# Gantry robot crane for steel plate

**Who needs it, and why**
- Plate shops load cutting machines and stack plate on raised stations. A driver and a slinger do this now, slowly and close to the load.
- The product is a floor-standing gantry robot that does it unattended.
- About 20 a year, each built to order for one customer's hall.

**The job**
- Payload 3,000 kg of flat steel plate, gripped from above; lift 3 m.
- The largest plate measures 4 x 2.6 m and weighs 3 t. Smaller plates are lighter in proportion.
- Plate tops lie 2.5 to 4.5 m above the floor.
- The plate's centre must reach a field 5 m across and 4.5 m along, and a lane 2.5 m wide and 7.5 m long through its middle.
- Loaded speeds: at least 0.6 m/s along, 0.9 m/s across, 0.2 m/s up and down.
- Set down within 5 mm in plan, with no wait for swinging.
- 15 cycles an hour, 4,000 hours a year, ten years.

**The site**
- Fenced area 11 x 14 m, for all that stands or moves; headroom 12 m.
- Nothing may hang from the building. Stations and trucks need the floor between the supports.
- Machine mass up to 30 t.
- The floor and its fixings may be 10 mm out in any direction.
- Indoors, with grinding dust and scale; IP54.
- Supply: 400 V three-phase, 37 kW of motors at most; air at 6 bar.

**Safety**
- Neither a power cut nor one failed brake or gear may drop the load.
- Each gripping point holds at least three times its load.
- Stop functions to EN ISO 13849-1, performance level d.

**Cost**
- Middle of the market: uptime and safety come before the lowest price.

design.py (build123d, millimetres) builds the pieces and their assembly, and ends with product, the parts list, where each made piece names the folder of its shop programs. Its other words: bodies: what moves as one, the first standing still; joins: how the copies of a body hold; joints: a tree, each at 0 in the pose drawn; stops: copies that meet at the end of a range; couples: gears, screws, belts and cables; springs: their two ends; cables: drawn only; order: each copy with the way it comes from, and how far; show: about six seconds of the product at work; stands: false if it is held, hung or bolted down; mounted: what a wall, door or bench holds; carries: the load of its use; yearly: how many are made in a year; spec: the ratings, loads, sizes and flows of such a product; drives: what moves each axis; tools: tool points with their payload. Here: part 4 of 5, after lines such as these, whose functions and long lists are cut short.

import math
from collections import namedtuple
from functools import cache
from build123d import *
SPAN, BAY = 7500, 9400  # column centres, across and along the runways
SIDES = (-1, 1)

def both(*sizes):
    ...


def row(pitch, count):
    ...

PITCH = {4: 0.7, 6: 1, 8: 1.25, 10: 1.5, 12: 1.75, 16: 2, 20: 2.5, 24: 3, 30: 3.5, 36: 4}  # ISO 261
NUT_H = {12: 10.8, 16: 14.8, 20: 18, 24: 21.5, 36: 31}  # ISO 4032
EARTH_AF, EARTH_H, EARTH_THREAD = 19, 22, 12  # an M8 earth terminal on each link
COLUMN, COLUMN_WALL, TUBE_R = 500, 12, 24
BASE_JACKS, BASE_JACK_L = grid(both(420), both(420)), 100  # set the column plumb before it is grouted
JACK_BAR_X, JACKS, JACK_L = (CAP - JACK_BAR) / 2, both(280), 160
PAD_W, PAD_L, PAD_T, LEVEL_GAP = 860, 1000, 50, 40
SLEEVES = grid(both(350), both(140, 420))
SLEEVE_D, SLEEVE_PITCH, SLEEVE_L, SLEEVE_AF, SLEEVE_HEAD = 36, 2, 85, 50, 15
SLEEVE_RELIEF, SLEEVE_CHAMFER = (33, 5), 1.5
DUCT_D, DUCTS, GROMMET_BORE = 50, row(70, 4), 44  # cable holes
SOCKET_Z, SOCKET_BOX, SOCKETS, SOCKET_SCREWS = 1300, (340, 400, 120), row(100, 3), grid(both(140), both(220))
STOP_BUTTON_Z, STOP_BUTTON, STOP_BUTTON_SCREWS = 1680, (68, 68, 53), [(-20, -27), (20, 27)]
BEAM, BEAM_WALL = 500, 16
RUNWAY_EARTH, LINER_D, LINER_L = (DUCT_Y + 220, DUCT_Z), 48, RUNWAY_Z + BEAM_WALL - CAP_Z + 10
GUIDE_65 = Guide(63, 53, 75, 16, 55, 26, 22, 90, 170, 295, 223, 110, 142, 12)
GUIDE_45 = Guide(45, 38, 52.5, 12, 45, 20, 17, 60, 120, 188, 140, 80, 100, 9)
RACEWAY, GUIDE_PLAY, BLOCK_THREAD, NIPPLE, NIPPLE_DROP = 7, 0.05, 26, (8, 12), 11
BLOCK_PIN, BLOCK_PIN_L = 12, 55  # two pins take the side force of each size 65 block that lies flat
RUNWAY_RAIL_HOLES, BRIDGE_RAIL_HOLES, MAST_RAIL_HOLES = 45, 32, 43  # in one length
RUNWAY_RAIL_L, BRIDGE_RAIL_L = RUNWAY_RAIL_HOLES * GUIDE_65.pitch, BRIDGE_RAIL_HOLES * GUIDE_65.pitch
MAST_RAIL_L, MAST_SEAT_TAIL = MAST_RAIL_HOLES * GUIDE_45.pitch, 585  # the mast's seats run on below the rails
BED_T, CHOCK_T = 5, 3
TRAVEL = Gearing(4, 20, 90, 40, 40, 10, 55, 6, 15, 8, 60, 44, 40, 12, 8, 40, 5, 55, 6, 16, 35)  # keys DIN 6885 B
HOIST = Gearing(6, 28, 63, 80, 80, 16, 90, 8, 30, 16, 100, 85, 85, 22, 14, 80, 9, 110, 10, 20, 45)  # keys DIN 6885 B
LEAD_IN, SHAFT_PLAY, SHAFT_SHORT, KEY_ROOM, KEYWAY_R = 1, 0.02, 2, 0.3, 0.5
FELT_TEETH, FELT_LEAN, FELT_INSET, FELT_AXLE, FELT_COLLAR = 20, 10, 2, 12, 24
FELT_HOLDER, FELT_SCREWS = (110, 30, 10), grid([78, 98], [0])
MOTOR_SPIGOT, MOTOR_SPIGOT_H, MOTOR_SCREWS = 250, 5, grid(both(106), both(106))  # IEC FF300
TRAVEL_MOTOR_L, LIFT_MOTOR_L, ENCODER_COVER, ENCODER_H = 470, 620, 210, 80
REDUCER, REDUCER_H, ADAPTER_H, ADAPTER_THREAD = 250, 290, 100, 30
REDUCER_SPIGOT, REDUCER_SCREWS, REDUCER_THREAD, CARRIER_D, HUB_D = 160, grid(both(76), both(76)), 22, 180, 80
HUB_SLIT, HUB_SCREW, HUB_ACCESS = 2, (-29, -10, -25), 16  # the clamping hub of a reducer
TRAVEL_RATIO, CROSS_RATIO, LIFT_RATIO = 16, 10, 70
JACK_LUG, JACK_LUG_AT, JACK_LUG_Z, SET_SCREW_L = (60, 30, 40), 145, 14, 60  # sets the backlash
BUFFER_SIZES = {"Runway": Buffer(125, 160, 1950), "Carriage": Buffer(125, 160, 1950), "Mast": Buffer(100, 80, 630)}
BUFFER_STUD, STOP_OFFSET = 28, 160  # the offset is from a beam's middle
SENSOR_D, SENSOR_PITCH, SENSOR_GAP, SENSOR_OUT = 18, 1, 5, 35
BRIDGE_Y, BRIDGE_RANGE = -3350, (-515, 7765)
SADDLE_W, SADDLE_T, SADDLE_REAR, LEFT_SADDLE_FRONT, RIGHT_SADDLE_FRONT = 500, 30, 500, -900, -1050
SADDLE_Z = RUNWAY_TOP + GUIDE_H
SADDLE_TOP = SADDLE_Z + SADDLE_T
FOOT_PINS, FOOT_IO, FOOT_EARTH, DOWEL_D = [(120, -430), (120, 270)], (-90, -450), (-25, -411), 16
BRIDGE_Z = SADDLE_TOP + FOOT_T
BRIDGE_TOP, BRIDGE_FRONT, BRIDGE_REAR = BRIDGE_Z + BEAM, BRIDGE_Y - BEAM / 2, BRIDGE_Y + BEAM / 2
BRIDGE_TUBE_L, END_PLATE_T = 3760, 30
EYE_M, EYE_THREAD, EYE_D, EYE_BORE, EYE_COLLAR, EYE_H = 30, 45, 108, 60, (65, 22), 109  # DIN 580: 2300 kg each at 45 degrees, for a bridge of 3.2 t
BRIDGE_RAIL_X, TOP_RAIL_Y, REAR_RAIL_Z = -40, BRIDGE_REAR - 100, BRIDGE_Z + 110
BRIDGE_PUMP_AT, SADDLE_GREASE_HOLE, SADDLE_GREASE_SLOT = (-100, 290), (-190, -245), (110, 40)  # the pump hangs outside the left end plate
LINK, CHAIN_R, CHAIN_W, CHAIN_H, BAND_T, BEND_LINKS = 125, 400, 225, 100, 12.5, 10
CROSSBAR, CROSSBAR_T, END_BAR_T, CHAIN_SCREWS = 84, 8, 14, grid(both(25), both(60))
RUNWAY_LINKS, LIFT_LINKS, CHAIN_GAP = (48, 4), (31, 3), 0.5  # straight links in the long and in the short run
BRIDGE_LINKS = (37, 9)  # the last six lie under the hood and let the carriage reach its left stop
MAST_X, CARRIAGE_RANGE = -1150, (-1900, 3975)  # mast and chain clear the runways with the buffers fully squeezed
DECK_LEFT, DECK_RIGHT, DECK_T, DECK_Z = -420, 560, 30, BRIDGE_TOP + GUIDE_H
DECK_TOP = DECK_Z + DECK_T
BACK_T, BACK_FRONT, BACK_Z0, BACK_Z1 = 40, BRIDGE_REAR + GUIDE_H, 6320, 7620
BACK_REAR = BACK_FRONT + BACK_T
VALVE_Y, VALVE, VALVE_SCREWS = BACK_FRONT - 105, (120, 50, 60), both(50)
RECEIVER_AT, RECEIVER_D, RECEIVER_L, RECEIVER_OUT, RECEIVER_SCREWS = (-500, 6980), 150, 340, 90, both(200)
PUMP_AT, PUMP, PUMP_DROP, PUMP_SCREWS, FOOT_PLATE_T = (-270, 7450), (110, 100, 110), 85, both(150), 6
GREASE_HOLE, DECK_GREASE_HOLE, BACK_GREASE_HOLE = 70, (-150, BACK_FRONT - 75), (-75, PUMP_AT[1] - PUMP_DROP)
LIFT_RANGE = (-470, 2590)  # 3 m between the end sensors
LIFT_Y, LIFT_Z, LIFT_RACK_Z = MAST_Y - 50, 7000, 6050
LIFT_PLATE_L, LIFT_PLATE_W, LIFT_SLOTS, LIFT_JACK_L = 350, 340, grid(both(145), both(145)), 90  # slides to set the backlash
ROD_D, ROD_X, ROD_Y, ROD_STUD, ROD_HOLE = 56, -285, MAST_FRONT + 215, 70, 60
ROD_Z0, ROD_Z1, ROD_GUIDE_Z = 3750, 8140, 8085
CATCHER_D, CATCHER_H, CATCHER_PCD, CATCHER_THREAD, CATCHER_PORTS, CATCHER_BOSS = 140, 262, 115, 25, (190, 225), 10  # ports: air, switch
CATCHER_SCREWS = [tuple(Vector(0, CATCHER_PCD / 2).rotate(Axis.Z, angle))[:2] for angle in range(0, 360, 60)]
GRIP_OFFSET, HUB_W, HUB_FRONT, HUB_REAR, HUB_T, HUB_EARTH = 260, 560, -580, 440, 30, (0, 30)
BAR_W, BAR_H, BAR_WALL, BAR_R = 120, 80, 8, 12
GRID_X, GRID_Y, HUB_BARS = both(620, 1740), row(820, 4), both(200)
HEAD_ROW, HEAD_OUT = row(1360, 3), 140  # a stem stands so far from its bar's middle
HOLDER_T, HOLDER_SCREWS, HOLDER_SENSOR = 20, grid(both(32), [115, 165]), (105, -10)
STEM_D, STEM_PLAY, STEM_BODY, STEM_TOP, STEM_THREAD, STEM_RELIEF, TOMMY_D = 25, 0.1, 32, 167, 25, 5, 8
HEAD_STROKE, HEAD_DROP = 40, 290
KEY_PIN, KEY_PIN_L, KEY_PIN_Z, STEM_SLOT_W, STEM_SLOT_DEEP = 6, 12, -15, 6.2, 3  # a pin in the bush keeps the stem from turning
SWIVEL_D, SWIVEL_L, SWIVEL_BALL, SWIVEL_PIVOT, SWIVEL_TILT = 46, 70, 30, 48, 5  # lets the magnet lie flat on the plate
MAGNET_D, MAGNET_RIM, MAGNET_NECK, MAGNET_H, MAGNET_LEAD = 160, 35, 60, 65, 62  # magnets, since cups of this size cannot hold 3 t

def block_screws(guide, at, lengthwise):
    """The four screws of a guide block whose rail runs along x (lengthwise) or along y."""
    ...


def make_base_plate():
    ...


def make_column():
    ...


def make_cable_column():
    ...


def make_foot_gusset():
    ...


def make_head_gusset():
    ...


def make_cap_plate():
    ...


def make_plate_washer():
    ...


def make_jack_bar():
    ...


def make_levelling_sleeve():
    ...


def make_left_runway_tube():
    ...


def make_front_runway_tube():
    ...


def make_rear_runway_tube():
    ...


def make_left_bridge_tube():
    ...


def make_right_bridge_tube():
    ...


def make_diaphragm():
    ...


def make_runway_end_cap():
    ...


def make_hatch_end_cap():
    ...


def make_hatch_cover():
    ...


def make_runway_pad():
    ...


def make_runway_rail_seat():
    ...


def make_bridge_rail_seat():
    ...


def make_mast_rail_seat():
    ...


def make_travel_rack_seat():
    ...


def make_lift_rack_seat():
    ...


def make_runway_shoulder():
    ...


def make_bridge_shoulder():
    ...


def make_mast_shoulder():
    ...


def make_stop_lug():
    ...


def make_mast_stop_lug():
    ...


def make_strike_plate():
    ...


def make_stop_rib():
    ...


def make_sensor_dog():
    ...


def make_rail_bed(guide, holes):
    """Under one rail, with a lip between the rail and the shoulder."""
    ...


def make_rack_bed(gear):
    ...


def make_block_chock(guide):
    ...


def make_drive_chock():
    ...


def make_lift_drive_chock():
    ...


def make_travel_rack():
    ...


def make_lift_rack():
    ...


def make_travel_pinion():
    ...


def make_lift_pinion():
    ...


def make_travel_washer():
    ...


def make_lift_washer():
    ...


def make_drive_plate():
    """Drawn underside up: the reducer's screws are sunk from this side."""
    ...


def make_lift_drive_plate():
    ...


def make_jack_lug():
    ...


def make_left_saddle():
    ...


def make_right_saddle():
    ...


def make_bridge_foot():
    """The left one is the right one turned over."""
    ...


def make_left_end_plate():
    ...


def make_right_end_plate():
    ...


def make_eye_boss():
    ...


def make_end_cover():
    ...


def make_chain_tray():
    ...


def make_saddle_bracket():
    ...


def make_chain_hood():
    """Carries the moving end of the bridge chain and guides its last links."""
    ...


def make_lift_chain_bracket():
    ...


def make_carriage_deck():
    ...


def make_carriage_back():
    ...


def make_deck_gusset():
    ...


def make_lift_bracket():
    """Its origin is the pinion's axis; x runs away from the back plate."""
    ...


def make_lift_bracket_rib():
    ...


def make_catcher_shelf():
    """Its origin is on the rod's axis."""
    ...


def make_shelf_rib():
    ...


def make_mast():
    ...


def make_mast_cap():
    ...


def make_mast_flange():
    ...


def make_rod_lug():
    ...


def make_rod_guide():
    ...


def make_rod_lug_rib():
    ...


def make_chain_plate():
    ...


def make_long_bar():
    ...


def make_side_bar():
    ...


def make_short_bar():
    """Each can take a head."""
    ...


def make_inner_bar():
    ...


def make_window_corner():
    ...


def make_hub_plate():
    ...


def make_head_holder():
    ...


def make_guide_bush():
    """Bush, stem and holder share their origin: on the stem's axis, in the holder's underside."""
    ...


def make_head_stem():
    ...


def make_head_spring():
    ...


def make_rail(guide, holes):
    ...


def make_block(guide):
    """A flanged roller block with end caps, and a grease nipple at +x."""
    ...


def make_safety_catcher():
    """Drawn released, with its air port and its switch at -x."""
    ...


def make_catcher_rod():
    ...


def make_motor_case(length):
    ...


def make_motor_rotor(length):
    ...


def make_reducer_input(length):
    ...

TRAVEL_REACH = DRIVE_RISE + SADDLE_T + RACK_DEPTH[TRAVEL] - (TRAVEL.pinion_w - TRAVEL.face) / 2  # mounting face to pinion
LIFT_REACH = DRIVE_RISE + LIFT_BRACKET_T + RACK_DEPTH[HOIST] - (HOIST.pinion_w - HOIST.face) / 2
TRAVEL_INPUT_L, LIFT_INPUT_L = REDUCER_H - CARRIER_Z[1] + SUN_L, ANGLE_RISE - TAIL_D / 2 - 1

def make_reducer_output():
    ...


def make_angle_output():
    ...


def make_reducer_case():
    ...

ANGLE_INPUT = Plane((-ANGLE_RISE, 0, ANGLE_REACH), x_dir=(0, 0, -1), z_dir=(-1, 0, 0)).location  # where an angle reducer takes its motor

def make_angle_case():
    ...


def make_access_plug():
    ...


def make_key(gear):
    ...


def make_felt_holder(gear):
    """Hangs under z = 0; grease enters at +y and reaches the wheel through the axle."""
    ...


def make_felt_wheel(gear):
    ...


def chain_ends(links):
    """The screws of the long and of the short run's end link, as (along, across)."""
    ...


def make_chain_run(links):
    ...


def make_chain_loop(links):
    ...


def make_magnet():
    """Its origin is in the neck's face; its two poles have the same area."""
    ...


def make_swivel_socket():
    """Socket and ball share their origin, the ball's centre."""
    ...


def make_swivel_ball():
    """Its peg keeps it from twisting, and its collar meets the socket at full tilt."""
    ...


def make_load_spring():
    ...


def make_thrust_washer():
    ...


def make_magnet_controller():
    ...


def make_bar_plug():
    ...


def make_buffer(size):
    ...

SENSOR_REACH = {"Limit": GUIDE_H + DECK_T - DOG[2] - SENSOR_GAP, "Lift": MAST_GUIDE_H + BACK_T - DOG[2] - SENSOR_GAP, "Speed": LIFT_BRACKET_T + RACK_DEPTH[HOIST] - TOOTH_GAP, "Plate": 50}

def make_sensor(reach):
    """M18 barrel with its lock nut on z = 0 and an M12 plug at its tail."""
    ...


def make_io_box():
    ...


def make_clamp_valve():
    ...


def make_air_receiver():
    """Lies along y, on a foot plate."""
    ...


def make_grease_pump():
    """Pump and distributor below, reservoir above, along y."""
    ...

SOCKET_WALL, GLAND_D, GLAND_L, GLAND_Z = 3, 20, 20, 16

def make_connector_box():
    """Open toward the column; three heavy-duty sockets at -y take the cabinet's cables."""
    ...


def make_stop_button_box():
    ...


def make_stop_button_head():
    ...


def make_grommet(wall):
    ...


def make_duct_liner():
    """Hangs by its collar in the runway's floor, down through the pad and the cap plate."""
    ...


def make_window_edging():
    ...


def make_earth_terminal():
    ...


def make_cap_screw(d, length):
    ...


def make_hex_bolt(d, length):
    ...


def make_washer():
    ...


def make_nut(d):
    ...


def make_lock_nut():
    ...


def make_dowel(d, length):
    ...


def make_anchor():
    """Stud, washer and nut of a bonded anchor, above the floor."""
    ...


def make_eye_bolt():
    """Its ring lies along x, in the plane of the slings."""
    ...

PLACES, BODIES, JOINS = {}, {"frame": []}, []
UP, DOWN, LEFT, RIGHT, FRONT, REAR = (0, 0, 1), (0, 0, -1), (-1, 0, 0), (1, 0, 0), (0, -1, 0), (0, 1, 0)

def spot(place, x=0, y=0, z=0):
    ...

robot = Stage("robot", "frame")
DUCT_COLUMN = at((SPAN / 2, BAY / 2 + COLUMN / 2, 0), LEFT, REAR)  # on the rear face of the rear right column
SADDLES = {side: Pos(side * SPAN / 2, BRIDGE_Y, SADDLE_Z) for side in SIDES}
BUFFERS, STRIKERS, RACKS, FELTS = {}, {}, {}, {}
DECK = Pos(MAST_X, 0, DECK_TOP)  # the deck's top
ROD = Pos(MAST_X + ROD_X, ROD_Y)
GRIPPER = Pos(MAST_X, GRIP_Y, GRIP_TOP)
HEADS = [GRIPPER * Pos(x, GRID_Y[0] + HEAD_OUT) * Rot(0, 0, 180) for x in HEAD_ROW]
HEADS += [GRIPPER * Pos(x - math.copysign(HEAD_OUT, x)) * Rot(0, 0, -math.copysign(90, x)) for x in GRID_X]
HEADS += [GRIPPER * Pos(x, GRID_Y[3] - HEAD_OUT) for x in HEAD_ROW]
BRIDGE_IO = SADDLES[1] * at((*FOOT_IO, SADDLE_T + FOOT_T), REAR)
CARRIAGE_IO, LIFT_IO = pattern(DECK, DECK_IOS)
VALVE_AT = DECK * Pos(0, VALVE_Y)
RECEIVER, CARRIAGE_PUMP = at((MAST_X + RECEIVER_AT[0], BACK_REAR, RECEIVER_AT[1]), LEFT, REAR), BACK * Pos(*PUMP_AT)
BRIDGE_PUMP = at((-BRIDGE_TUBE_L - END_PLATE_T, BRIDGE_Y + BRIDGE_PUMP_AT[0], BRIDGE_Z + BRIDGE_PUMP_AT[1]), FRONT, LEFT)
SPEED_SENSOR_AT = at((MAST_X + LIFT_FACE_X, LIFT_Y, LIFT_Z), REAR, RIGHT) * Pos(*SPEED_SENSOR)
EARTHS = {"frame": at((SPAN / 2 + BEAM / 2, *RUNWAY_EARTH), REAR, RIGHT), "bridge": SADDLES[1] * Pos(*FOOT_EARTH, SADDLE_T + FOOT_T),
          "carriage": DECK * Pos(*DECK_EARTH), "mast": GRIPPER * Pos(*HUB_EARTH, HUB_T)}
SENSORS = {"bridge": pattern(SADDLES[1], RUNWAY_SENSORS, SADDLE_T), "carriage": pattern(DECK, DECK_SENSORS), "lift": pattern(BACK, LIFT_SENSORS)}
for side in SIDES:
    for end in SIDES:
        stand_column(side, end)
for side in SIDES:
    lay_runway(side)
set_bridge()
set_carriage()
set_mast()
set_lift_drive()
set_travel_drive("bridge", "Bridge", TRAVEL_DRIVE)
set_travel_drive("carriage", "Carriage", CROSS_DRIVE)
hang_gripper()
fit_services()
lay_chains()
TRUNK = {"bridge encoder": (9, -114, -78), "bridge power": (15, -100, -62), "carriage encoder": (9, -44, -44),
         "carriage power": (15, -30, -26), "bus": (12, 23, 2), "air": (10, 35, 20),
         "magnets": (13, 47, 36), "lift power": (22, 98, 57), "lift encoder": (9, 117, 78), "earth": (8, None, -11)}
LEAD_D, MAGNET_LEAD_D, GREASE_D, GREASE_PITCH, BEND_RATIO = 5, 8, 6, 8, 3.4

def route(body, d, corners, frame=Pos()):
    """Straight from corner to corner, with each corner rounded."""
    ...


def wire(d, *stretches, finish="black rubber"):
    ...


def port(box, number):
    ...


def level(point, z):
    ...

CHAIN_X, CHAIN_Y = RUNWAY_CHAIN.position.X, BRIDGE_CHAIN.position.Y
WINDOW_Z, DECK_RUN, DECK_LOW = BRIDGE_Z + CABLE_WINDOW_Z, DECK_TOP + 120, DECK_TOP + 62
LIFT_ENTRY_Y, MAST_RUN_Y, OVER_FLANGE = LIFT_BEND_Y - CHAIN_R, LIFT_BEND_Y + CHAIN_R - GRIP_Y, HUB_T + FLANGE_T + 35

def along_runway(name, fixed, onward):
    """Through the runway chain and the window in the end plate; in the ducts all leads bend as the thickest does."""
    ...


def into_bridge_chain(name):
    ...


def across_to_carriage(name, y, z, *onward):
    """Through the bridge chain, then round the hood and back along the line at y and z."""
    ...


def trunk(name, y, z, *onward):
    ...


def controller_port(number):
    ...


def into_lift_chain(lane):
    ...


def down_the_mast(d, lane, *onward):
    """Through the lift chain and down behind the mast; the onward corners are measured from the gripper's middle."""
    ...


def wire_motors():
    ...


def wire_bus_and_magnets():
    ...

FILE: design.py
def wire_earth():
    """A conductor from link to link, so that no fault current passes a guide."""
    (d, _, lane), green = TRUNK["earth"], "green plastic"
    start = spot(EARTHS["frame"], z=EARTH_H)
    (bridge_out, bridge_in), (deck_out, deck_in) = ([spot(EARTHS[body], x, 0, EARTH_H) for x in both(5)] for body in ("bridge", "carriage"))
    wire(d, along_runway("earth", [start, (CHAIN_X + lane, start.Y, start.Z)], [level(bridge_in, WINDOW_Z), bridge_in]), finish=green)
    wire(d, route("bridge", d, [bridge_out, level(bridge_out, WINDOW_Z), *into_bridge_chain("earth")]), across_to_carriage("earth", deck_in.Y, DECK_RUN, level(deck_in, DECK_RUN), deck_in), finish=green)
    wire(d, route("carriage", d, [deck_out, level(deck_out, DECK_LOW), *into_lift_chain(0)]), down_the_mast(d, 0, (*HUB_EARTH, OVER_FLANGE), (*HUB_EARTH, HUB_T + EARTH_H)), finish=green)


def catcher_port(number):
    return spot(ROD, -CATCHER_D / 2 - CATCHER_BOSS, 0, DECK_TOP + CATCHER_PORTS[number])


def pipe_air():
    d, front, z, blue = TRUNK["air"][0], BRIDGE_FRONT + 55, DECK_RUN + 20, "blue plastic"
    inlet, outlet = (spot(RECEIVER, x, RECEIVER_L / 2 + 10, RECEIVER_OUT) for x in (10, -10))
    wire(d, trunk("air", front, z, (inlet.X, front, z), level(inlet, z), inlet), finish=blue)
    (feed, delivery), y, end = (spot(VALVE_AT, x, 0, VALVE[2]) for x in both(12)), VALVE_Y - 100, catcher_port(0)
    wire(d, route("carriage", d, [outlet, level(outlet, z), (outlet.X, y, z), (feed.X, y, z), level(feed, z), feed]), finish=blue)
    wire(d, route("carriage", d, [delivery, level(delivery, end.Z), (delivery.X, y, end.Z), (end.X - 45, y, end.Z), end - (45, 0, 0), end]), finish=blue)


def grease(body, *corners):
    wire(GREASE_D, route(body, GREASE_D, corners), finish="white plastic")


def pump_outlet(pump, up, out):
    return spot(pump, PUMP[0] / 2, up - PUMP_DROP, out)


def to_nipple(guide, block):
    """The last corner of a grease line, and the block's nipple."""
    return [spot(block, guide.block_l / 2 + NIPPLE[1] + before, 0, guide.height - NIPPLE_DROP) for before in (24, 0)]


def to_felt(axis):
    return [spot(FELTS[axis]["holder"], 0, FELT_HOLDER[1] / 2 + before, -FELT_HOLDER[2] / 2) for before in (45, 0)]


def grease_carriage():
    """Five lines go down through the deck to the carriage's blocks and felt wheel, and five through the back plate to the mast's."""
    top_left, top_right, rear_left, rear_right = (to_nipple(GUIDE_65, block) for block in PLACES["Size 65 block"][-4:])
    for lane, (corner, end) in zip(row(GREASE_PITCH, 5), (top_left, to_felt("carriage"), top_right, rear_right, rear_left)):
        x, y = MAST_X + DECK_GREASE_HOLE[0] - lane, DECK_GREASE_HOLE[1] + lane
        start, z = pump_outlet(CARRIAGE_PUMP, -30, BACK_FRONT - y), max(end.Z, REAR_RAIL_Z + 150)
        grease("carriage", start, (x, y, start.Z), (x, y, z), (corner.X, y, z), *[level(corner, z)] * (z > end.Z), corner, end)
    upper_right, lower_right, upper_left, lower_left = (to_nipple(GUIDE_45, block) for block in PLACES["Size 45 block"])
    x, y = MAST_X + BACK_GREASE_HOLE[0], upper_left[1].Y
    for lane, (corner, end) in zip(row(GREASE_PITCH, 5), (lower_left, lower_right, to_felt("lift"), upper_right, upper_left)):
        start = pump_outlet(CARRIAGE_PUMP, lane, 40)
        round_pinion = [] if lane else [(end.X, LIFT_Y + 125, start.Z), (end.X, LIFT_Y + 125, corner.Z), corner]
        grease("carriage", start, (x, start.Y, start.Z), (x, y, start.Z), (end.X, y, start.Z), *round_pinion, end)


def from_bridge_pump(number, z, across):
    """Down through the left saddle and, if it goes across, along the bridge's underside."""
    lane = row(GREASE_PITCH, 8)[number]
    start, x, y = pump_outlet(BRIDGE_PUMP, -lane, PUMP[2] / 2), SADDLE_GREASE_HOLE[0] - SPAN / 2, BRIDGE_Y + SADDLE_GREASE_HOLE[1] + lane
    free, clipped = SPAN / 2 - 350, (y + 80, BRIDGE_Z - GREASE_D + z - NIPPLE_Z)
    span = [(-free, y, z), (200 - free, *clipped), (free - 200, *clipped), (free, y, z)]
    return [Vector(corner) for corner in (start, (start.X, y, start.Z), (x, y, start.Z), (x, y, z), *span * across)]


NIPPLE_Z = SADDLE_Z - CHOCK_T - NIPPLE_DROP


def grease_bridge():
    for number, block in zip((1, 6, 7, 3, 4, 5), PLACES["Size 65 block"][2::-1] + PLACES["Size 65 block"][5:2:-1]):  # left, then right; front to rear
        corner, end = to_nipple(GUIDE_65, block)
        corners, beside = from_bridge_pump(number, NIPPLE_Z, end.X > 0), end.X - 110
        onward = [(beside, corners[-1].Y, end.Z), (beside, corner.Y, end.Z), corner] if end.Y > BRIDGE_Y else [(end.X, corners[-1].Y, end.Z)]
        grease("bridge", *corners, *onward, end)
    corners, (corner, end) = from_bridge_pump(2, NIPPLE_Z, True), to_felt("bridge")
    grease("bridge", *corners, (corner.X, corners[-1].Y, NIPPLE_Z), corner, end)


def wire_sensors():
    def lead(body, *corners):
        wire(LEAD_D, route(body, LEAD_D, corners))

    for k, place in enumerate(SENSORS["bridge"]):
        tail, end, low, high = spot(place, z=SENSOR_OUT), port(BRIDGE_IO, 2 * k), SADDLE_TOP + 65, WINDOW_Z - 20
        lead("bridge", tail, level(tail, low), (tail.X, end.Y, low), (tail.X, end.Y, high), level(end, high), end)
    corners, end, x, z = from_bridge_pump(0, NIPPLE_Z - GREASE_PITCH, True), port(BRIDGE_IO, 7), (SPAN - SADDLE_W) / 2 - 20, WINDOW_Z - 70
    lead("bridge", *corners, (x, corners[-1].Y, corners[-1].Z), (x, corners[-1].Y, z), (x, end.Y, z), level(end, z), end)
    for k, place in enumerate(SENSORS["carriage"]):
        tail, end, z = spot(place, z=SENSOR_OUT), port(CARRIAGE_IO, (0, 2, 6, 4)[k]), DECK_TOP + 72 + 7 * k
        lead("carriage", tail, level(tail, z), *[(end.X, tail.Y, z)] * (tail.X > MAST_X), level(end, z), end)
    for k, place in zip((2, 0, 1), SENSORS["lift"]):
        tail, end, y = spot(place, z=SENSOR_OUT), port(LIFT_IO, 2 * k), VALVE_Y - 3 - 8 * k
        lead("carriage", tail, (tail.X, y, tail.Z), (end.X, y, tail.Z), level(end, tail.Z), end)
    tail, end, y, z = spot(SPEED_SENSOR_AT, z=SENSOR_OUT), port(LIFT_IO, 6), VALVE_Y - 60, DECK_TOP + 180
    lead("carriage", tail, tail + (25, 0, 0), (tail.X + 25, tail.Y, z), (tail.X + 25, y, z), (end.X, y, z), level(end, z), end)
    start, end, z = spot(VALVE_AT, VALVE[0] / 2 - 22.5, 0, 40), port(LIFT_IO, 1), DECK_TOP + 85
    lead("carriage", start, start + (50, 0, 0), (start.X + 50, end.Y, z), level(end, z), end)
    start, end = catcher_port(1), port(CARRIAGE_IO, 1)
    lead("carriage", start, start - (30, 0, 0), (start.X - 30, end.Y, start.Z), level(end, start.Z), end)
    start, end = spot(CARRIAGE_PUMP, 0, -PUMP_DROP, PUMP[2]), port(CARRIAGE_IO, 7)
    lead("carriage", start, level(end, start.Z), end)
    lead("frame", spot(DUCT_COLUMN, 0, STOP_BUTTON_Z - STOP_BUTTON[1] / 2 - GLAND_L, GLAND_Z), spot(DUCT_COLUMN, 0, SOCKET_Z + SOCKET_BOX[1] / 2 + GLAND_L, GLAND_Z))


def wire_gripper():
    """The magnets' leads are clipped under the bars; each hangs in a bow, which takes its head's stroke."""
    feeders = [GRID_X[0], GRID_X[1], GRID_X[3], *GRID_X, None, None, None]
    for rank, k in enumerate((0, 3, 7, 1, 4, 8, 5, 9, 6, 2)):  # the heads, from the leftmost port
        here, feeder, start, z = HEADS[k], feeders[k], controller_port(4 + rank), -BAR_H - MAGNET_LEAD_D / 2 - 1
        side = 1 if rank > 6 else -1
        lane = 45 - 10 * (rank if side < 0 else 9 - rank)
        bar, bow = (spot(GRIPPER.inverse() * here, -MAGNET_LEAD, y, z) for y in (HEAD_OUT, -60))
        rear = GRID_Y[3] + lane
        corners = [start, level(start, z), (start.X, rear, z)]
        if feeder is None:
            corners += [(bar.X, rear, z)]
        else:
            corners += [(feeder + side * lane, rear, z), (feeder + side * lane, bar.Y, z)] + [bar] * (k < len(HEAD_ROW))
        gland = [[f"magnet {k + 1}", list(spot(here, -MAGNET_LEAD, 0, height - HEAD_DROP)), list(DOWN)] for height in (20, 0)]
        wire(MAGNET_LEAD_D, route("mast", MAGNET_LEAD_D, corners + [bow, level(bow, z - 50)], GRIPPER), gland)
    for k, (here, number) in enumerate(zip(HEADS[-3:], (3, 2, 14))):
        tail, end = spot(GRIPPER.inverse() * here, *HOLDER_SENSOR, HOLDER_T + SENSOR_OUT), controller_port(number)
        y, low = end.Y + 40 + 7 * (k == 0), -35 - 7 * (k == 0)
        wire(LEAD_D, route("mast", LEAD_D, [tail, level(tail, tail.Z + 22), (tail.X, y, tail.Z + 22), (tail.X, y, low), (end.X, y, low), level(end, low), end], GRIPPER))


wire_motors()
wire_bus_and_magnets()
wire_earth()
pipe_air()
grease_carriage()
grease_bridge()
wire_sensors()
wire_gripper()

if __name__ == "__main__":
    assembly = Compound(children=[
        *[place * make_base_plate() for place in PLACES["Base plate"]],  # Base plate
        *[place * make_column() for place in PLACES["Column"]],  # Column
        *[place * make_cap_plate() for place in PLACES["Cap plate"]],  # Cap plate
        *[place * make_foot_gusset() for place in PLACES["Foot gusset"]],  # Foot gusset
        *[place * make_head_gusset() for place in PLACES["Head gusset"]],  # Head gusset
        *[place * make_jack_bar() for place in PLACES["Jack bar"]],  # Jack bar
        *[place * make_nut(24) for place in PLACES["Base nut"]],  # Base nut
        *[place * make_hex_bolt(24, BASE_JACK_L) for place in PLACES["Base screw"]],  # Base screw
        *[place * make_anchor() for place in PLACES["Anchor"]],  # Anchor
        *[place * make_cable_column() for place in PLACES["Cable column"]],  # Cable column
        *[place * make_left_runway_tube() for place in PLACES["Left runway tube"]],  # Left runway tube
        *[place * make_diaphragm() for place in PLACES["Diaphragm"]],  # Diaphragm
        *[place * make_runway_end_cap() for place in PLACES["Runway end cap"]],  # Runway end cap
        *[place * make_runway_pad() for place in PLACES["Runway pad"]],  # Runway pad
        *[place * make_runway_rail_seat() for place in PLACES["Runway rail seat"]],  # Runway rail seat
        *[place * make_runway_shoulder() for place in PLACES["Runway shoulder"]],  # Runway shoulder
        *[place * make_stop_lug() for place in PLACES["Stop lug"]],  # Stop lug
        *[place * make_stop_rib() for place in PLACES["Stop rib"]],  # Stop rib
        *[place * make_rail_bed(GUIDE_65, RUNWAY_RAIL_HOLES) for place in PLACES["Runway rail bed"]],  # Runway rail bed
        *[place * make_rail(GUIDE_65, RUNWAY_RAIL_HOLES) for place in PLACES["Runway rail"]],  # Runway rail
        *[place * make_cap_screw(GUIDE_65.screw, GUIDE_65.screw_l) for place in PLACES["Size 65 rail screw"]],  # Size 65 rail screw
        *[place * make_levelling_sleeve() for place in PLACES["Levelling sleeve"]],  # Levelling sleeve
        *[place * make_plate_washer() for place in PLACES["Plate washer"]],  # Plate washer
        *[place * make_hex_bolt(20, 220) for place in PLACES["Runway bolt"]],  # Runway bolt
        *[place * make_nut(20) for place in PLACES["Runway nut"]],  # Runway nut
        *[place * make_nut(20) for place in PLACES["Jack nut"]],  # Jack nut
        *[place * make_hex_bolt(20, JACK_L) for place in PLACES["Jack screw"]],  # Jack screw
        *[place * make_block(GUIDE_65) for place in PLACES["Size 65 block"]],  # Size 65 block
        *[place * make_buffer(BUFFER_SIZES["Runway"]) for place in PLACES["Runway buffer"]],  # Runway buffer
        *[place * make_left_saddle() for place in PLACES["Left saddle"]],  # Left saddle
        *[place * make_strike_plate() for place in PLACES["Strike plate"]],  # Strike plate
        *[place * make_block_chock(GUIDE_65) for place in PLACES["Size 65 chock"]],  # Size 65 chock
        *[place * make_dowel(DOWEL_D, 45) for place in PLACES["Foot dowel"]],  # Foot dowel
        *[place * make_cap_screw(16, 55) for place in PLACES["Block screw"]],  # Block screw
        *[place * make_dowel(BLOCK_PIN, BLOCK_PIN_L) for place in PLACES["Block pin"]],  # Block pin
        *[place * make_front_runway_tube() for place in PLACES["Front runway tube"]],  # Front runway tube
        *[place * make_rear_runway_tube() for place in PLACES["Rear runway tube"]],  # Rear runway tube
        *[place * make_hatch_end_cap() for place in PLACES["Hatch end cap"]],  # Hatch end cap
        *[place * make_travel_rack_seat() for place in PLACES["Travel rack seat"]],  # Travel rack seat
        *[place * make_sensor_dog() for place in PLACES["Sensor dog"]],  # Sensor dog
        *[place * make_rack_bed(TRAVEL) for place in PLACES["Travel rack bed"]],  # Travel rack bed
        *[place * make_travel_rack() for place in PLACES["Travel rack"]],  # Travel rack
        *[place * make_cap_screw(TRAVEL.screw, TRAVEL.screw_l) for place in PLACES["Travel rack screw"]],  # Travel rack screw
        *[place * make_dowel(TRAVEL.pin, TRAVEL.pin_l) for place in PLACES["Travel rack pin"]],  # Travel rack pin
        *[place * make_right_saddle() for place in PLACES["Right saddle"]],  # Right saddle
        *[place * make_jack_lug() for place in PLACES["Jack lug"]],  # Jack lug
        *[place * make_drive_chock() for place in PLACES["Drive chock"]],  # Drive chock
        *[place * make_felt_holder(TRAVEL) for place in PLACES["Travel felt holder"]],  # Travel felt holder
        *[place * make_felt_wheel(TRAVEL) for place in PLACES["Travel felt wheel"]],  # Travel felt wheel
        *[place * make_cap_screw(8, 25) for place in PLACES["Felt holder screw"]],  # Felt holder screw
        *[place * make_left_bridge_tube() for place in PLACES["Left bridge tube"]],  # Left bridge tube
        *[place * make_right_bridge_tube() for place in PLACES["Right bridge tube"]],  # Right bridge tube
        *[place * make_left_end_plate() for place in PLACES["Left end plate"]],  # Left end plate
        *[place * make_bridge_foot() for place in PLACES["Bridge foot"]],  # Bridge foot
        *[place * make_eye_boss() for place in PLACES["Eye boss"]],  # Eye boss
        *[place * make_right_end_plate() for place in PLACES["Right end plate"]],  # Right end plate
        *[place * make_bridge_rail_seat() for place in PLACES["Bridge rail seat"]],  # Bridge rail seat
        *[place * make_bridge_shoulder() for place in PLACES["Bridge shoulder"]],  # Bridge shoulder
        *[place * make_rail_bed(GUIDE_65, BRIDGE_RAIL_HOLES) for place in PLACES["Bridge rail bed"]],  # Bridge rail bed
        *[place * make_rail(GUIDE_65, BRIDGE_RAIL_HOLES) for place in PLACES["Bridge rail"]],  # Bridge rail
        *[place * make_buffer(BUFFER_SIZES["Carriage"]) for place in PLACES["Carriage buffer"]],  # Carriage buffer
        *[place * make_end_cover() for place in PLACES["End cover"]],  # End cover
        *[place * make_cap_screw(16, 25) for place in PLACES["Cover screw"]],  # Cover screw
        *[place * make_eye_bolt() for place in PLACES["Eye bolt"]],  # Eye bolt
        *[place * make_cap_screw(20, 45) for place in PLACES["Foot bolt"]],  # Foot bolt
        *[place * make_carriage_back() for place in PLACES["Carriage back"]],  # Carriage back
        *[place * make_carriage_deck() for place in PLACES["Carriage deck"]],  # Carriage deck
        *[place * make_deck_gusset() for place in PLACES["Deck gusset"]],  # Deck gusset
        *[place * make_lift_bracket() for place in PLACES["Lift bracket"]],  # Lift bracket
        *[place * make_lift_bracket_rib() for place in PLACES["Lift bracket rib"]],  # Lift bracket rib
        *[place * make_catcher_shelf() for place in PLACES["Catcher shelf"]],  # Catcher shelf
        *[place * make_shelf_rib() for place in PLACES["Shelf rib"]],  # Shelf rib
        *[place * make_block_chock(GUIDE_45) for place in PLACES["Size 45 chock"]],  # Size 45 chock
        *[place * make_lift_drive_chock() for place in PLACES["Lift drive chock"]],  # Lift drive chock
        *[place * make_felt_holder(HOIST) for place in PLACES["Lift felt holder"]],  # Lift felt holder
        *[place * make_felt_wheel(HOIST) for place in PLACES["Lift felt wheel"]],  # Lift felt wheel
        *[place * make_nut(16) for place in PLACES["Lift backlash nut"]],  # Lift backlash nut
        *[place * make_hex_bolt(16, LIFT_JACK_L) for place in PLACES["Lift backlash screw"]],  # Lift backlash screw
        *[place * make_cap_screw(16, 65) for place in PLACES["Back screw"]],  # Back screw
        *[place * make_mast_flange() for place in PLACES["Mast flange"]],  # Mast flange
        *[place * make_mast() for place in PLACES["Mast"]],  # Mast
        *[place * make_mast_cap() for place in PLACES["Mast cap"]],  # Mast cap
        *[place * make_mast_rail_seat() for place in PLACES["Mast rail seat"]],  # Mast rail seat
        *[place * make_mast_shoulder() for place in PLACES["Mast shoulder"]],  # Mast shoulder
        *[place * make_lift_rack_seat() for place in PLACES["Lift rack seat"]],  # Lift rack seat
        *[place * make_chain_plate() for place in PLACES["Chain plate"]],  # Chain plate
        *[place * make_rod_lug() for place in PLACES["Rod lug"]],  # Rod lug
        *[place * make_rod_lug_rib() for place in PLACES["Rod lug rib"]],  # Rod lug rib
        *[place * make_rod_guide() for place in PLACES["Rod guide"]],  # Rod guide
        *[place * make_mast_stop_lug() for place in PLACES["Mast stop lug"]],  # Mast stop lug
        *[place * make_rack_bed(HOIST) for place in PLACES["Lift rack bed"]],  # Lift rack bed
        *[place * make_lift_rack() for place in PLACES["Lift rack"]],  # Lift rack
        *[place * make_cap_screw(HOIST.screw, HOIST.screw_l) for place in PLACES["Lift rack screw"]],  # Lift rack screw
        *[place * make_dowel(HOIST.pin, HOIST.pin_l) for place in PLACES["Lift rack pin"]],  # Lift rack pin
        *[place * make_rail_bed(GUIDE_45, MAST_RAIL_HOLES) for place in PLACES["Mast rail bed"]],  # Mast rail bed
        *[place * make_rail(GUIDE_45, MAST_RAIL_HOLES) for place in PLACES["Mast rail"]],  # Mast rail
        *[place * make_cap_screw(GUIDE_45.screw, GUIDE_45.screw_l) for place in PLACES["Size 45 rail screw"]],  # Size 45 rail screw
        *[place * make_block(GUIDE_45) for place in PLACES["Size 45 block"]],  # Size 45 block
        *[place * make_buffer(BUFFER_SIZES["Mast"]) for place in PLACES["Mast buffer"]],  # Mast buffer
        *[place * make_cap_screw(12, 60) for place in PLACES["Mast block screw"]],  # Mast block screw
        *[place * make_safety_catcher() for place in PLACES["Safety catcher"]],  # Safety catcher
        *[place * make_catcher_rod() for place in PLACES["Catcher rod"]],  # Catcher rod
        *[place * make_nut(36) for place in PLACES["Rod nut"]],  # Rod nut
        *[place * make_cap_screw(12, 70) for place in PLACES["Catcher screw"]],  # Catcher screw
        *[place * make_lift_drive_plate() for place in PLACES["Lift drive plate"]],  # Lift drive plate
        *[place * make_angle_case() for place in PLACES["Lift reducer"]],  # Lift reducer
        *[place * make_angle_output() for place in PLACES["Lift reducer output"]],  # Lift reducer output
        *[place * make_reducer_input(LIFT_INPUT_L) for place in PLACES["Lift reducer input"]],  # Lift reducer input
        *[place * make_key(HOIST) for place in PLACES["Lift key"]],  # Lift key
        *[place * make_lift_pinion() for place in PLACES["Lift pinion"]],  # Lift pinion
        *[place * make_lift_washer() for place in PLACES["Lift washer"]],  # Lift washer
        *[place * make_hex_bolt(HOIST.end_screw, HOIST.end_screw_l) for place in PLACES["Lift end screw"]],  # Lift end screw
        *[place * make_cap_screw(16, 45) for place in PLACES["Lift reducer screw"]],  # Lift reducer screw
        *[place * make_washer() for place in PLACES["Slot washer"]],  # Slot washer
        *[place * make_cap_screw(16, 50) for place in PLACES["Slot screw"]],  # Slot screw
        *[place * make_motor_case(LIFT_MOTOR_L) for place in PLACES["Lift motor"]],  # Lift motor
        *[place * make_motor_rotor(LIFT_MOTOR_L) for place in PLACES["Lift motor rotor"]],  # Lift motor rotor
        *[place * make_cap_screw(16, 50) for place in PLACES["Motor screw"]],  # Motor screw
        *[place * make_cap_screw(8, 25) for place in PLACES["Hub screw"]],  # Hub screw
        *[place * make_access_plug() for place in PLACES["Access plug"]],  # Access plug
        *[place * make_drive_plate() for place in PLACES["Drive plate"]],  # Drive plate
        *[place * make_reducer_case() for place in PLACES["Bridge reducer"]],  # Bridge reducer
        *[place * make_reducer_output() for place in PLACES["Bridge reducer output"]],  # Bridge reducer output
        *[place * make_reducer_input(TRAVEL_INPUT_L) for place in PLACES["Bridge reducer input"]],  # Bridge reducer input
        *[place * make_key(TRAVEL) for place in PLACES["Travel key"]],  # Travel key
        *[place * make_travel_pinion() for place in PLACES["Travel pinion"]],  # Travel pinion
        *[place * make_travel_washer() for place in PLACES["Travel washer"]],  # Travel washer
        *[place * make_hex_bolt(TRAVEL.end_screw, TRAVEL.end_screw_l) for place in PLACES["Travel end screw"]],  # Travel end screw
        *[place * make_cap_screw(12, 30) for place in PLACES["Reducer screw"]],  # Reducer screw
        *[place * make_nut(12) for place in PLACES["Backlash nut"]],  # Backlash nut
        *[place * make_hex_bolt(12, SET_SCREW_L) for place in PLACES["Backlash screw"]],  # Backlash screw
        *[place * make_motor_case(TRAVEL_MOTOR_L) for place in PLACES["Travel motor"]],  # Travel motor
        *[place * make_motor_rotor(TRAVEL_MOTOR_L) for place in PLACES["Travel motor rotor"]],  # Travel motor rotor
        *[place * make_reducer_case() for place in PLACES["Carriage reducer"]],  # Carriage reducer
        *[place * make_reducer_output() for place in PLACES["Carriage reducer output"]],  # Carriage reducer output
        *[place * make_reducer_input(TRAVEL_INPUT_L) for place in PLACES["Carriage reducer input"]],  # Carriage reducer input
        *[place * make_inner_bar() for place in PLACES["Inner bar"]],  # Inner bar
        *[place * make_side_bar() for place in PLACES["Side bar"]],  # Side bar
        *[place * make_long_bar() for place in PLACES["Long bar"]],  # Long bar
        *[place * make_short_bar() for place in PLACES["Short bar"]],  # Short bar
        *[place * make_window_corner() for place in PLACES["Window corner"]],  # Window corner
        *[place * make_hub_plate() for place in PLACES["Hub plate"]],  # Hub plate
        *[place * make_bar_plug() for place in PLACES["Bar plug"]],  # Bar plug
        *[place * make_dowel(DOWEL_D, 50) for place in PLACES["Flange dowel"]],  # Flange dowel
        *[place * make_head_holder() for place in PLACES["Head holder"]],  # Head holder
        *[place * make_guide_bush() for place in PLACES["Guide bush"]],  # Guide bush
        *[place * make_dowel(KEY_PIN, KEY_PIN_L) for place in PLACES["Key pin"]],  # Key pin
        *[place * make_head_stem() for place in PLACES["Head stem"]],  # Head stem
        *[place * make_thrust_washer() for place in PLACES["Thrust washer"]],  # Thrust washer
        *[place * make_load_spring() for place in PLACES["Load spring"]],  # Load spring
        *[place * make_lock_nut() for place in PLACES["Stem nut"]],  # Stem nut
        *[place * make_head_spring() for place in PLACES["Head spring"]],  # Head spring

        *[place * make_swivel_socket() for place in PLACES["Swivel socket"]],  # Swivel socket
        *[place * make_swivel_ball() for place in PLACES["Swivel ball"]],  # Swivel ball
        *[place * make_magnet() for place in PLACES["Magnet"]],  # Magnet
        *[place * make_cap_screw(8, 30) for place in PLACES["Holder screw"]],  # Holder screw
        *[place * make_sensor(SENSOR_REACH["Plate"]) for place in PLACES["Plate sensor"]],  # Plate sensor
        *[place * make_magnet_controller() for place in PLACES["Magnet controller"]],  # Magnet controller
        *[place * make_cap_screw(8, 20) for place in PLACES["Box screw"]],  # Box screw
        *[place * make_cap_screw(20, 55) for place in PLACES["Flange bolt"]],  # Flange bolt
        *[place * make_sensor(SENSOR_REACH["Limit"]) for place in PLACES["Limit sensor"]],  # Limit sensor
        *[place * make_sensor(SENSOR_REACH["Lift"]) for place in PLACES["Lift sensor"]],  # Lift sensor
        *[place * make_sensor(SENSOR_REACH["Speed"]) for place in PLACES["Speed sensor"]],  # Speed sensor
        *[place * make_io_box() for place in PLACES["IO box"]],  # IO box
        *[place * make_cap_screw(6, 45) for place in PLACES["IO box screw"]],  # IO box screw
        *[place * make_clamp_valve() for place in PLACES["Clamp valve"]],  # Clamp valve
        *[place * make_cap_screw(6, 20) for place in PLACES["Valve screw"]],  # Valve screw
        *[place * make_air_receiver() for place in PLACES["Air receiver"]],  # Air receiver
        *[place * make_grease_pump() for place in PLACES["Grease pump"]],  # Grease pump
        *[place * make_grommet(BEAM_WALL) for place in PLACES["Runway grommet"]],  # Runway grommet
        *[place * make_grommet(COLUMN_WALL) for place in PLACES["Column grommet"]],  # Column grommet
        *[place * make_duct_liner() for place in PLACES["Duct liner"]],  # Duct liner
        *[place * make_hatch_cover() for place in PLACES["Hatch cover"]],  # Hatch cover
        *[place * make_cap_screw(8, 16) for place in PLACES["Tray screw"]],  # Tray screw
        *[place * make_window_edging() for place in PLACES["Window edging"]],  # Window edging
        *[place * make_earth_terminal() for place in PLACES["Earth terminal"]],  # Earth terminal
        *[place * make_connector_box() for place in PLACES["Connector box"]],  # Connector box
        *[place * make_stop_button_box() for place in PLACES["Stop button box"]],  # Stop button box
        *[place * make_stop_button_head() for place in PLACES["Stop button head"]],  # Stop button head
        *[place * make_cap_screw(4, 60) for place in PLACES["Button screw"]],  # Button screw
        *[place * make_chain_tray() for place in PLACES["Chain tray"]],  # Chain tray
        *[place * make_chain_run(RUNWAY_LINKS) for place in PLACES["Runway chain run"]],  # Runway chain run
        *[place * make_chain_loop(RUNWAY_LINKS) for place in PLACES["Runway chain loop"]],  # Runway chain loop
        *[place * make_saddle_bracket() for place in PLACES["Saddle bracket"]],  # Saddle bracket
        *[place * make_cap_screw(10, 25) for place in PLACES["Bracket screw"]],  # Bracket screw
        *[place * make_chain_run(LIFT_LINKS) for place in PLACES["Lift chain run"]],  # Lift chain run
        *[place * make_chain_loop(LIFT_LINKS) for place in PLACES["Lift chain loop"]],  # Lift chain loop
        *[place * make_cap_screw(8, 20) for place in PLACES["Chain plate screw"]],  # Chain plate screw
        *[place * make_lift_chain_bracket() for place in PLACES["Lift chain bracket"]],  # Lift chain bracket
        *[place * make_chain_run(BRIDGE_LINKS) for place in PLACES["Bridge chain run"]],  # Bridge chain run
        *[place * make_chain_loop(BRIDGE_LINKS) for place in PLACES["Bridge chain loop"]],  # Bridge chain loop
        *[place * make_chain_hood() for place in PLACES["Chain hood"]],  # Chain hood
    ])


def made(name, material, finish, **more):
    return {name: {"folder": name.lower().replace(" ", "_"), "material": material, "finish": finish, **more}}


def bought(name, sold_as, material, finish, grams, **more):
    return {name: {"bought": sold_as, "material": material, "finish": finish, "grams": grams, **more}}


def tapped(d, starts, direction, depth, pitch=None, male=False):
    return [{"male": male, "d": d, "pitch": pitch or PITCH[d], "from": list(Vector(start)), "to": list(Vector(start) + Vector(direction) * depth)} for start in starts]


def block_threads(guide):
    return tapped(guide.screw, [(x, y, guide.height) for x, y in block_screws(guide, (0, 0), True)], DOWN, BLOCK_THREAD)


def chain_threads(links, end):
    return [thread for face in SIDES for thread in tapped(8, [(x, SIDES[end] * CHAIN_R + face * CHAIN_H / 2, z) for x, z in chain_ends(links)[end]], (0, -face, 0), END_BAR_T)]


def shaft_thread(gear, reach):
    return tapped(gear.end_screw, [(0, 0, SHAFT_SHORT - reach - gear.pinion_w)], UP, gear.end_screw_l)


def inline_reducer(name, ratio):
    sold_as = f"planetary reducer {ratio}:1, frame 250, keyed output 40, 800 N m"
    threads = tapped(16, [(x, y, REDUCER_H) for x, y in MOTOR_SCREWS], DOWN, ADAPTER_THREAD) + tapped(12, [(x, y, 0) for x, y in REDUCER_SCREWS], UP, REDUCER_THREAD)
    return (bought(f"{name} reducer", sold_as, "cast iron", BLUE, 52000, threads=threads)
            | bought(f"{name} reducer output", sold_as, "steel", "ground steel", 16000, threads=shaft_thread(TRAVEL, TRAVEL_REACH))
            | bought(f"{name} reducer input", sold_as, "steel", "ground steel", 2500, threads=HUB_THREAD))


def chain_unit(name, links):
    sold_as = f"energy chain 175 x 80, pitch 125, R 400, {sum(links) + BEND_LINKS} links, end links with M8 steel inserts and strain-relief combs"
    return (bought(f"{name} chain run", sold_as, "PA6-GF30", "black plastic", LINK_GRAMS * (links[0] + 2), threads=chain_threads(links, 0))
            | bought(f"{name} chain loop", sold_as, "PA6-GF30", "black plastic", LINK_GRAMS * (links[1] + BEND_LINKS - 2), threads=chain_threads(links, 1)))


S355, S235, GREY, MAST_GREY, BLUE = "structural steel S355", "mild steel S235", "#d2d2d0 paint", "#9a9892 paint", "#24538a paint"
TRAY_GREY, WHITE, CREAM = "#b8b4a8 paint", "#e6e6e4 paint", "#e2dcc8 plastic"
TRAVEL_SERVO = "AC servo motor 400 V 7.5 kW, 3000 rpm, 24 N m, 15 A, with 24 V spring brake and safe multi-turn absolute encoder"
LIFT_SERVO = "AC servo motor 400 V 22 kW, 2000 rpm, 105 N m, 43 A, with 24 V spring brake 140 N m and safe multi-turn absolute encoder"
ANGLE_REDUCER = f"right-angle bevel planetary reducer {LIFT_RATIO}:1, keyed output 85, 7000 N m, 14000 N m in an emergency stop"
STOP_STATION = "emergency stop button in a yellow box, twist release, 2 NC, 24 V, IP65"
LINK_GRAMS, HUB_THREAD = 560, tapped(8, [(HUB_SCREW[0], HUB_SLIT / 2, HUB_SCREW[2])], REAR, 20)
SWIVEL_JOINT = f"ball swivel M20, tilt {SWIVEL_TILT} degrees, locked against twisting, 20 kN"
SENSOR_KINDS = {"Limit": "inductive safety sensor M18, long barrel, 8 mm, two channels", "Lift": "inductive safety sensor M18, 8 mm, two channels",
                "Speed": "gear tooth speed sensor M18, two channels", "Plate": "diffuse optical sensor M18, 600 mm"}
EPOXY_GRAMS = {"Runway rail bed": 1890, "Bridge rail bed": 1340, "Mast rail bed": 970, "Travel rack bed": 800, "Lift rack bed": 1650,
               "Size 65 chock": 176, "Size 45 chock": 78, "Drive chock": 319, "Lift drive chock": 378}
PAINTED = {
    GREY: ["Base plate", "Column", "Cable column", "Foot gusset", "Head gusset", "Cap plate", "Jack bar", "Left runway tube", "Front runway tube", "Rear runway tube", "Diaphragm",
           "Runway end cap", "Hatch end cap", "Runway rail seat", "Runway shoulder", "Travel rack seat", "Mast rail seat", "Stop lug", "Stop rib", "Sensor dog", "Left saddle", "Right saddle", "Jack lug", "Drive plate",
           "Left bridge tube", "Right bridge tube", "Left end plate", "Right end plate", "Bridge foot", "Bridge rail seat", "Bridge shoulder",
           "Carriage deck", "Carriage back", "Deck gusset", "Lift bracket", "Lift bracket rib", "Lift drive plate", "Plate washer", "Strike plate", "Eye boss", "End cover",
           "Catcher shelf", "Shelf rib", "Mast shoulder"],
    MAST_GREY: ["Mast", "Mast cap", "Mast flange", "Lift rack seat", "Mast stop lug", "Chain plate", "Rod lug", "Rod lug rib", "Rod guide"],
    WHITE: ["Long bar", "Side bar", "Inner bar", "Short bar", "Window corner", "Hub plate", "Head holder"]}
FASTENERS = {
    "Runway bolt": "ISO4017 M20x220", "Jack screw": "ISO4017 M20x160", "Lift backlash screw": "ISO4017 M16x90", "Block pin": "ISO2338 12x55",
    "Size 65 rail screw": "ISO4762 M16x55", "Size 45 rail screw": "ISO4762 M12x45", "Travel rack screw": "ISO4762 M10x55", "Lift rack screw": "ISO4762 M16x90",
    "Travel rack pin": "ISO2338 8x60", "Lift rack pin": "ISO2338 16x100", "Foot bolt": "ISO4762 M20x45", "Foot dowel": "ISO2338 16x45",
    "Block screw": "ISO4762 M16x55", "Back screw": "ISO4762 M16x65", "Mast block screw": "ISO4762 M12x60", "Reducer screw": "ISO4762 M12x30",
    "Lift reducer screw": "ISO4762 M16x45", "Motor screw": "ISO4762 M16x50", "Travel end screw": "ISO4017 M16x35", "Lift end screw": "ISO4017 M20x45",
    "Slot screw": "ISO4762 M16x50", "Backlash screw": "ISO4017 M12x60", "Flange bolt": "ISO4762 M20x55", "Flange dowel": "ISO2338 16x50",
    "Holder screw": "ISO4762 M8x30", "Tray screw": "ISO4762 M8x16", "Bracket screw": "ISO4762 M10x25", "Chain plate screw": "ISO4762 M8x20",
    "Box screw": "ISO4762 M8x20", "IO box screw": "ISO4762 M6x45", "Valve screw": "ISO4762 M6x20", "Button screw": "ISO4762 M4x60",
    "Hub screw": "ISO4762 M8x25", "Slot washer": "ISO7089 M16", "Jack nut": "ISO4032 M20", "Lift backlash nut": "ISO4032 M16",
    "Stem nut": "ISO7040 M16", "Backlash nut": "ISO4032 M12", "Runway nut": "ISO4032 M20", "Base screw": "ISO4017 M24x100", "Base nut": "ISO4032 M24",
    "Felt holder screw": "ISO4762 M8x25", "Cover screw": "ISO4762 M16x25", "Catcher screw": "ISO4762 M12x70", "Key pin": "ISO2338 6x12",
}

pieces = {name: entry for finish, names in PAINTED.items() for name in names for entry in made(name, S355, finish).values()}
pieces |= made("Runway pad", S355, GREY, threads=tapped(SLEEVE_D, [(x, y, PAD_T) for x, y in SLEEVES], DOWN, PAD_T, SLEEVE_PITCH))
pieces |= made("Levelling sleeve", "steel C45", "zinc steel", threads=tapped(SLEEVE_D, [(0, 0, 0)], UP, SLEEVE_L - SLEEVE_RELIEF[1], SLEEVE_PITCH, True))
pieces |= made("Chain tray", S235, TRAY_GREY) | made("Chain hood", S235, GREY) | made("Hatch cover", S235, GREY) | made("Lift chain bracket", S235, GREY) | made("Saddle bracket", S235, "black paint")
for kind in ("Travel", "Lift"):
    pieces |= made(f"{kind} rack", "steel C45", "blackened steel") | made(f"{kind} pinion", "case-hardening steel 16MnCr5", "ground steel") | made(f"{kind} washer", "steel C45", "blackened steel")
pieces |= made("Guide bush", "phosphor bronze", "phosphor bronze") | made("Head stem", "stainless steel 303", "stainless steel") | made("Head spring", "spring steel", "zinc steel")
pieces |= {name: {"bought": size} for name, size in FASTENERS.items()}
pieces |= bought("Runway rail", f"profile rail size 65 for roller blocks, {RUNWAY_RAIL_L} long", "bearing steel", "ground steel", 68200)
pieces |= bought("Bridge rail", f"profile rail size 65 for roller blocks, {BRIDGE_RAIL_L} long", "bearing steel", "ground steel", 48500)
pieces |= bought("Mast rail", f"profile rail size 45 for roller blocks, {MAST_RAIL_L:g} long", "bearing steel", "ground steel", 23000)
pieces |= bought("Size 65 block", "roller guide block size 65, long flanged, sealed, 275 kN", "bearing steel", "ground steel", 16600, threads=block_threads(GUIDE_65))
pieces |= bought("Size 45 block", "roller guide block size 45, long flanged, sealed, 116 kN", "bearing steel", "ground steel", 4500, threads=block_threads(GUIDE_45))
for name, grams in EPOXY_GRAMS.items():
    pieces |= bought(name, f"steel-filled epoxy chocking resin, 160 MPa, {grams} g", "epoxy resin", "grey plastic", grams)
pieces |= bought("Safety catcher", "self-intensifying safety catcher for a rod of 56, admissible load 67 kN, holds 134 kN, air release 6 bar, with position switch 24 V", "steel", "blackened steel", 24000,
                 threads=tapped(12, [(x, y, 0) for x, y in CATCHER_SCREWS], UP, CATCHER_THREAD))
pieces |= bought("Catcher rod", f"hardened, hard-chromed clamping rod 56 f7, {ROD_Z1 - ROD_Z0} long, stud M36", "alloy steel 42CrMo4", "chrome", 85400, threads=tapped(36, [(0, 0, 0)], DOWN, ROD_STUD, male=True))
pieces |= bought("Rod nut", "hexagon nut M36, class 10", "steel", "zinc steel", 390, threads=tapped(36, [(0, 0, 0)], UP, NUT_H[36]))
for kind, gear, holder_grams, wheel_grams in (("Travel", TRAVEL, 480, 65), ("Lift", HOIST, 380, 310)):
    sold_as = f"felt lubricating pinion, module {gear.module}, {FELT_TEETH} teeth, on an axle with holder"
    pieces |= bought(f"{kind} felt holder", sold_as, "steel", "zinc steel", holder_grams) | bought(f"{kind} felt wheel", sold_as, "felt", "dark grey plastic", wheel_grams)
pieces |= bought("Travel motor", TRAVEL_SERVO, "aluminium", BLUE, 62000) | bought("Travel motor rotor", TRAVEL_SERVO, "steel", "ground steel", 24000)
pieces |= bought("Lift motor", LIFT_SERVO, "aluminium", BLUE, 92000) | bought("Lift motor rotor", LIFT_SERVO, "steel", "ground steel", 38000)
pieces |= inline_reducer("Bridge", TRAVEL_RATIO) | inline_reducer("Carriage", CROSS_RATIO)
pieces |= bought("Lift reducer", ANGLE_REDUCER, "cast iron", BLUE, 105000, threads=tapped(16, [spot(ANGLE_INPUT, x, y) for x, y in MOTOR_SCREWS], RIGHT, ADAPTER_THREAD))
pieces |= bought("Lift reducer output", ANGLE_REDUCER, "steel", "ground steel", 32000, threads=shaft_thread(HOIST, LIFT_REACH))
pieces |= bought("Lift reducer input", ANGLE_REDUCER, "steel", "ground steel", 2500, threads=HUB_THREAD)
pieces |= bought("Travel key", "parallel key DIN6885 B 12 x 8 x 40", "steel C45", "steel", 30) | bought("Lift key", "parallel key DIN6885 B 22 x 14 x 80", "steel C45", "steel", 193)
pieces |= chain_unit("Runway", RUNWAY_LINKS) | chain_unit("Bridge", BRIDGE_LINKS) | chain_unit("Lift", LIFT_LINKS)
pieces |= bought("Magnet", "round electro-permanent magnet 160, 12 kN, 400 V pulse", "steel", "nickel", 6800, threads=tapped(20, [(0, 0, 0)], DOWN, STEM_THREAD + 5))
pieces |= bought("Swivel socket", SWIVEL_JOINT, "steel", "zinc steel", 520, threads=tapped(20, [(0, 0, SWIVEL_PIVOT)], DOWN, STEM_THREAD + 5))
pieces |= bought("Swivel ball", SWIVEL_JOINT, "steel", "zinc steel", 290, threads=tapped(20, [(0, 0, SWIVEL_PIVOT - SWIVEL_L)], DOWN, STEM_THREAD, male=True))
pieces |= bought("Load spring", "elastomer spring ISO 10069 CR 50 x 17 x 100, 70 Shore A, 155 N/mm", "chloroprene rubber", "black rubber", 240)
pieces |= bought("Thrust washer", "thrust washer for an elastomer spring, 60 x 16.5 x 6", "steel", "zinc steel", 123)
pieces |= bought("Magnet controller", "magnet controller 400 V 16 A, 10 channels, flux monitoring, fieldbus, IP65", "steel", "#a8a296 paint", 16000)
pieces |= bought("Access plug", "ribbed sealing plug for a hole of 16", "LDPE", "black plastic", 2)
pieces |= bought("Bar plug", "ribbed tube plug 120 x 80", "LDPE", "black plastic", 70)
for (kind, size), finish, grams in zip(BUFFER_SIZES.items(), (CREAM, CREAM, "black rubber"), (1350, 1350, 550)):
    sold_as = f"cellular polyurethane buffer {size.d} x {size.length}, {size.joules} J, stud M16"
    pieces |= bought(f"{kind} buffer", sold_as, "polyurethane", finish, grams, threads=tapped(16, [(0, 0, 0)], DOWN, BUFFER_STUD, male=True))
for kind, sold_as in SENSOR_KINDS.items():
    pieces |= bought(f"{kind} sensor", f"{sold_as}, 24 V, with lock nut", "brass", "nickel", 80, threads=tapped(SENSOR_D, [(0, 0, 0)], DOWN, SENSOR_REACH[kind], SENSOR_PITCH, True))
pieces |= bought("IO box", "safety fieldbus I/O box 24 V, 8 ports M12, bus in and out, IP67", "zinc", "light grey plastic", 550)
pieces |= bought("Clamp valve", "two-channel 3/2 solenoid valve 24 V 3 W, normally vented, with spool monitoring", "aluminium", "aluminium", 600)
pieces |= bought("Air receiver", "air receiver 5 l, 16 bar, with check valve and safety valve", "steel", WHITE, 4200)
pieces |= bought("Grease pump", "electric grease pump 24 V 30 W, 1 l, with distributor", "aluminium", "dark grey plastic", 3500)
pieces |= bought("Connector box", "connector box 340 x 400 x 120 with three heavy-duty sockets and earth stud, IP65", "steel", GREY, 8500)
pieces |= bought("Stop button box", STOP_STATION, "ABS", "yellow plastic", 111) | bought("Stop button head", STOP_STATION, "PA6", "red plastic", 28)
pieces |= bought("Runway grommet", "split rubber grommet 50 x 44 for a wall of 16", "rubber", "black rubber", 15) | bought("Column grommet", "split rubber grommet 50 x 44 for a wall of 12", "rubber", "black rubber", 12)
pieces |= bought("Duct liner", f"cable bushing {LINER_D} x {GROMMET_BORE} with collar, {LINER_L} long", "LDPE", "black plastic", 60)
pieces |= bought("Window edging", f"rubber edge profile for a wall of {END_PLATE_T}", "rubber", "black rubber", 90)
pieces |= bought("Earth terminal", "earth terminal M8 for two conductors of 16 mm2, with serrated face", "brass", "nickel", 55, threads=tapped(8, [(0, 0, 0)], DOWN, EARTH_THREAD, male=True))
pieces |= bought("Anchor", "bonded anchor M30, grade 8.8, with washer and nut", "steel", "zinc steel", 750)
pieces |= bought("Eye bolt", "eye bolt DIN580 M30, 3200 kg", "steel", "zinc steel", 1490, threads=tapped(EYE_M, [(0, 0, 0)], DOWN, EYE_THREAD, male=True))

# name: carrier, moving body, direction, range, ratio, motor torque in N m, the drive's limit over it, efficiency, mm/s
AXES = {"bridge": ("frame", "bridge", REAR, BRIDGE_RANGE, TRAVEL_RATIO, 24, 1.8, 0.94, 670),
        "carriage": ("bridge", "carriage", RIGHT, CARRIAGE_RANGE, CROSS_RATIO, 24, 1.8, 0.94, 1000),
        "lift": ("carriage", "mast", UP, LIFT_RANGE, LIFT_RATIO, 105, 1.2, 0.88, 250)}
AXIS_POINTS = {"bridge": spot(SADDLES[1], z=-GUIDE_65.height / 2), "carriage": spot(DECK, y=TOP_RAIL_Y, z=-DECK_T - GUIDE_65.height / 2), "lift": Vector(MAST_X, BACK_REAR + GUIDE_45.height / 2, LIFT_Z)}
joints, couples, drives = [], [], []
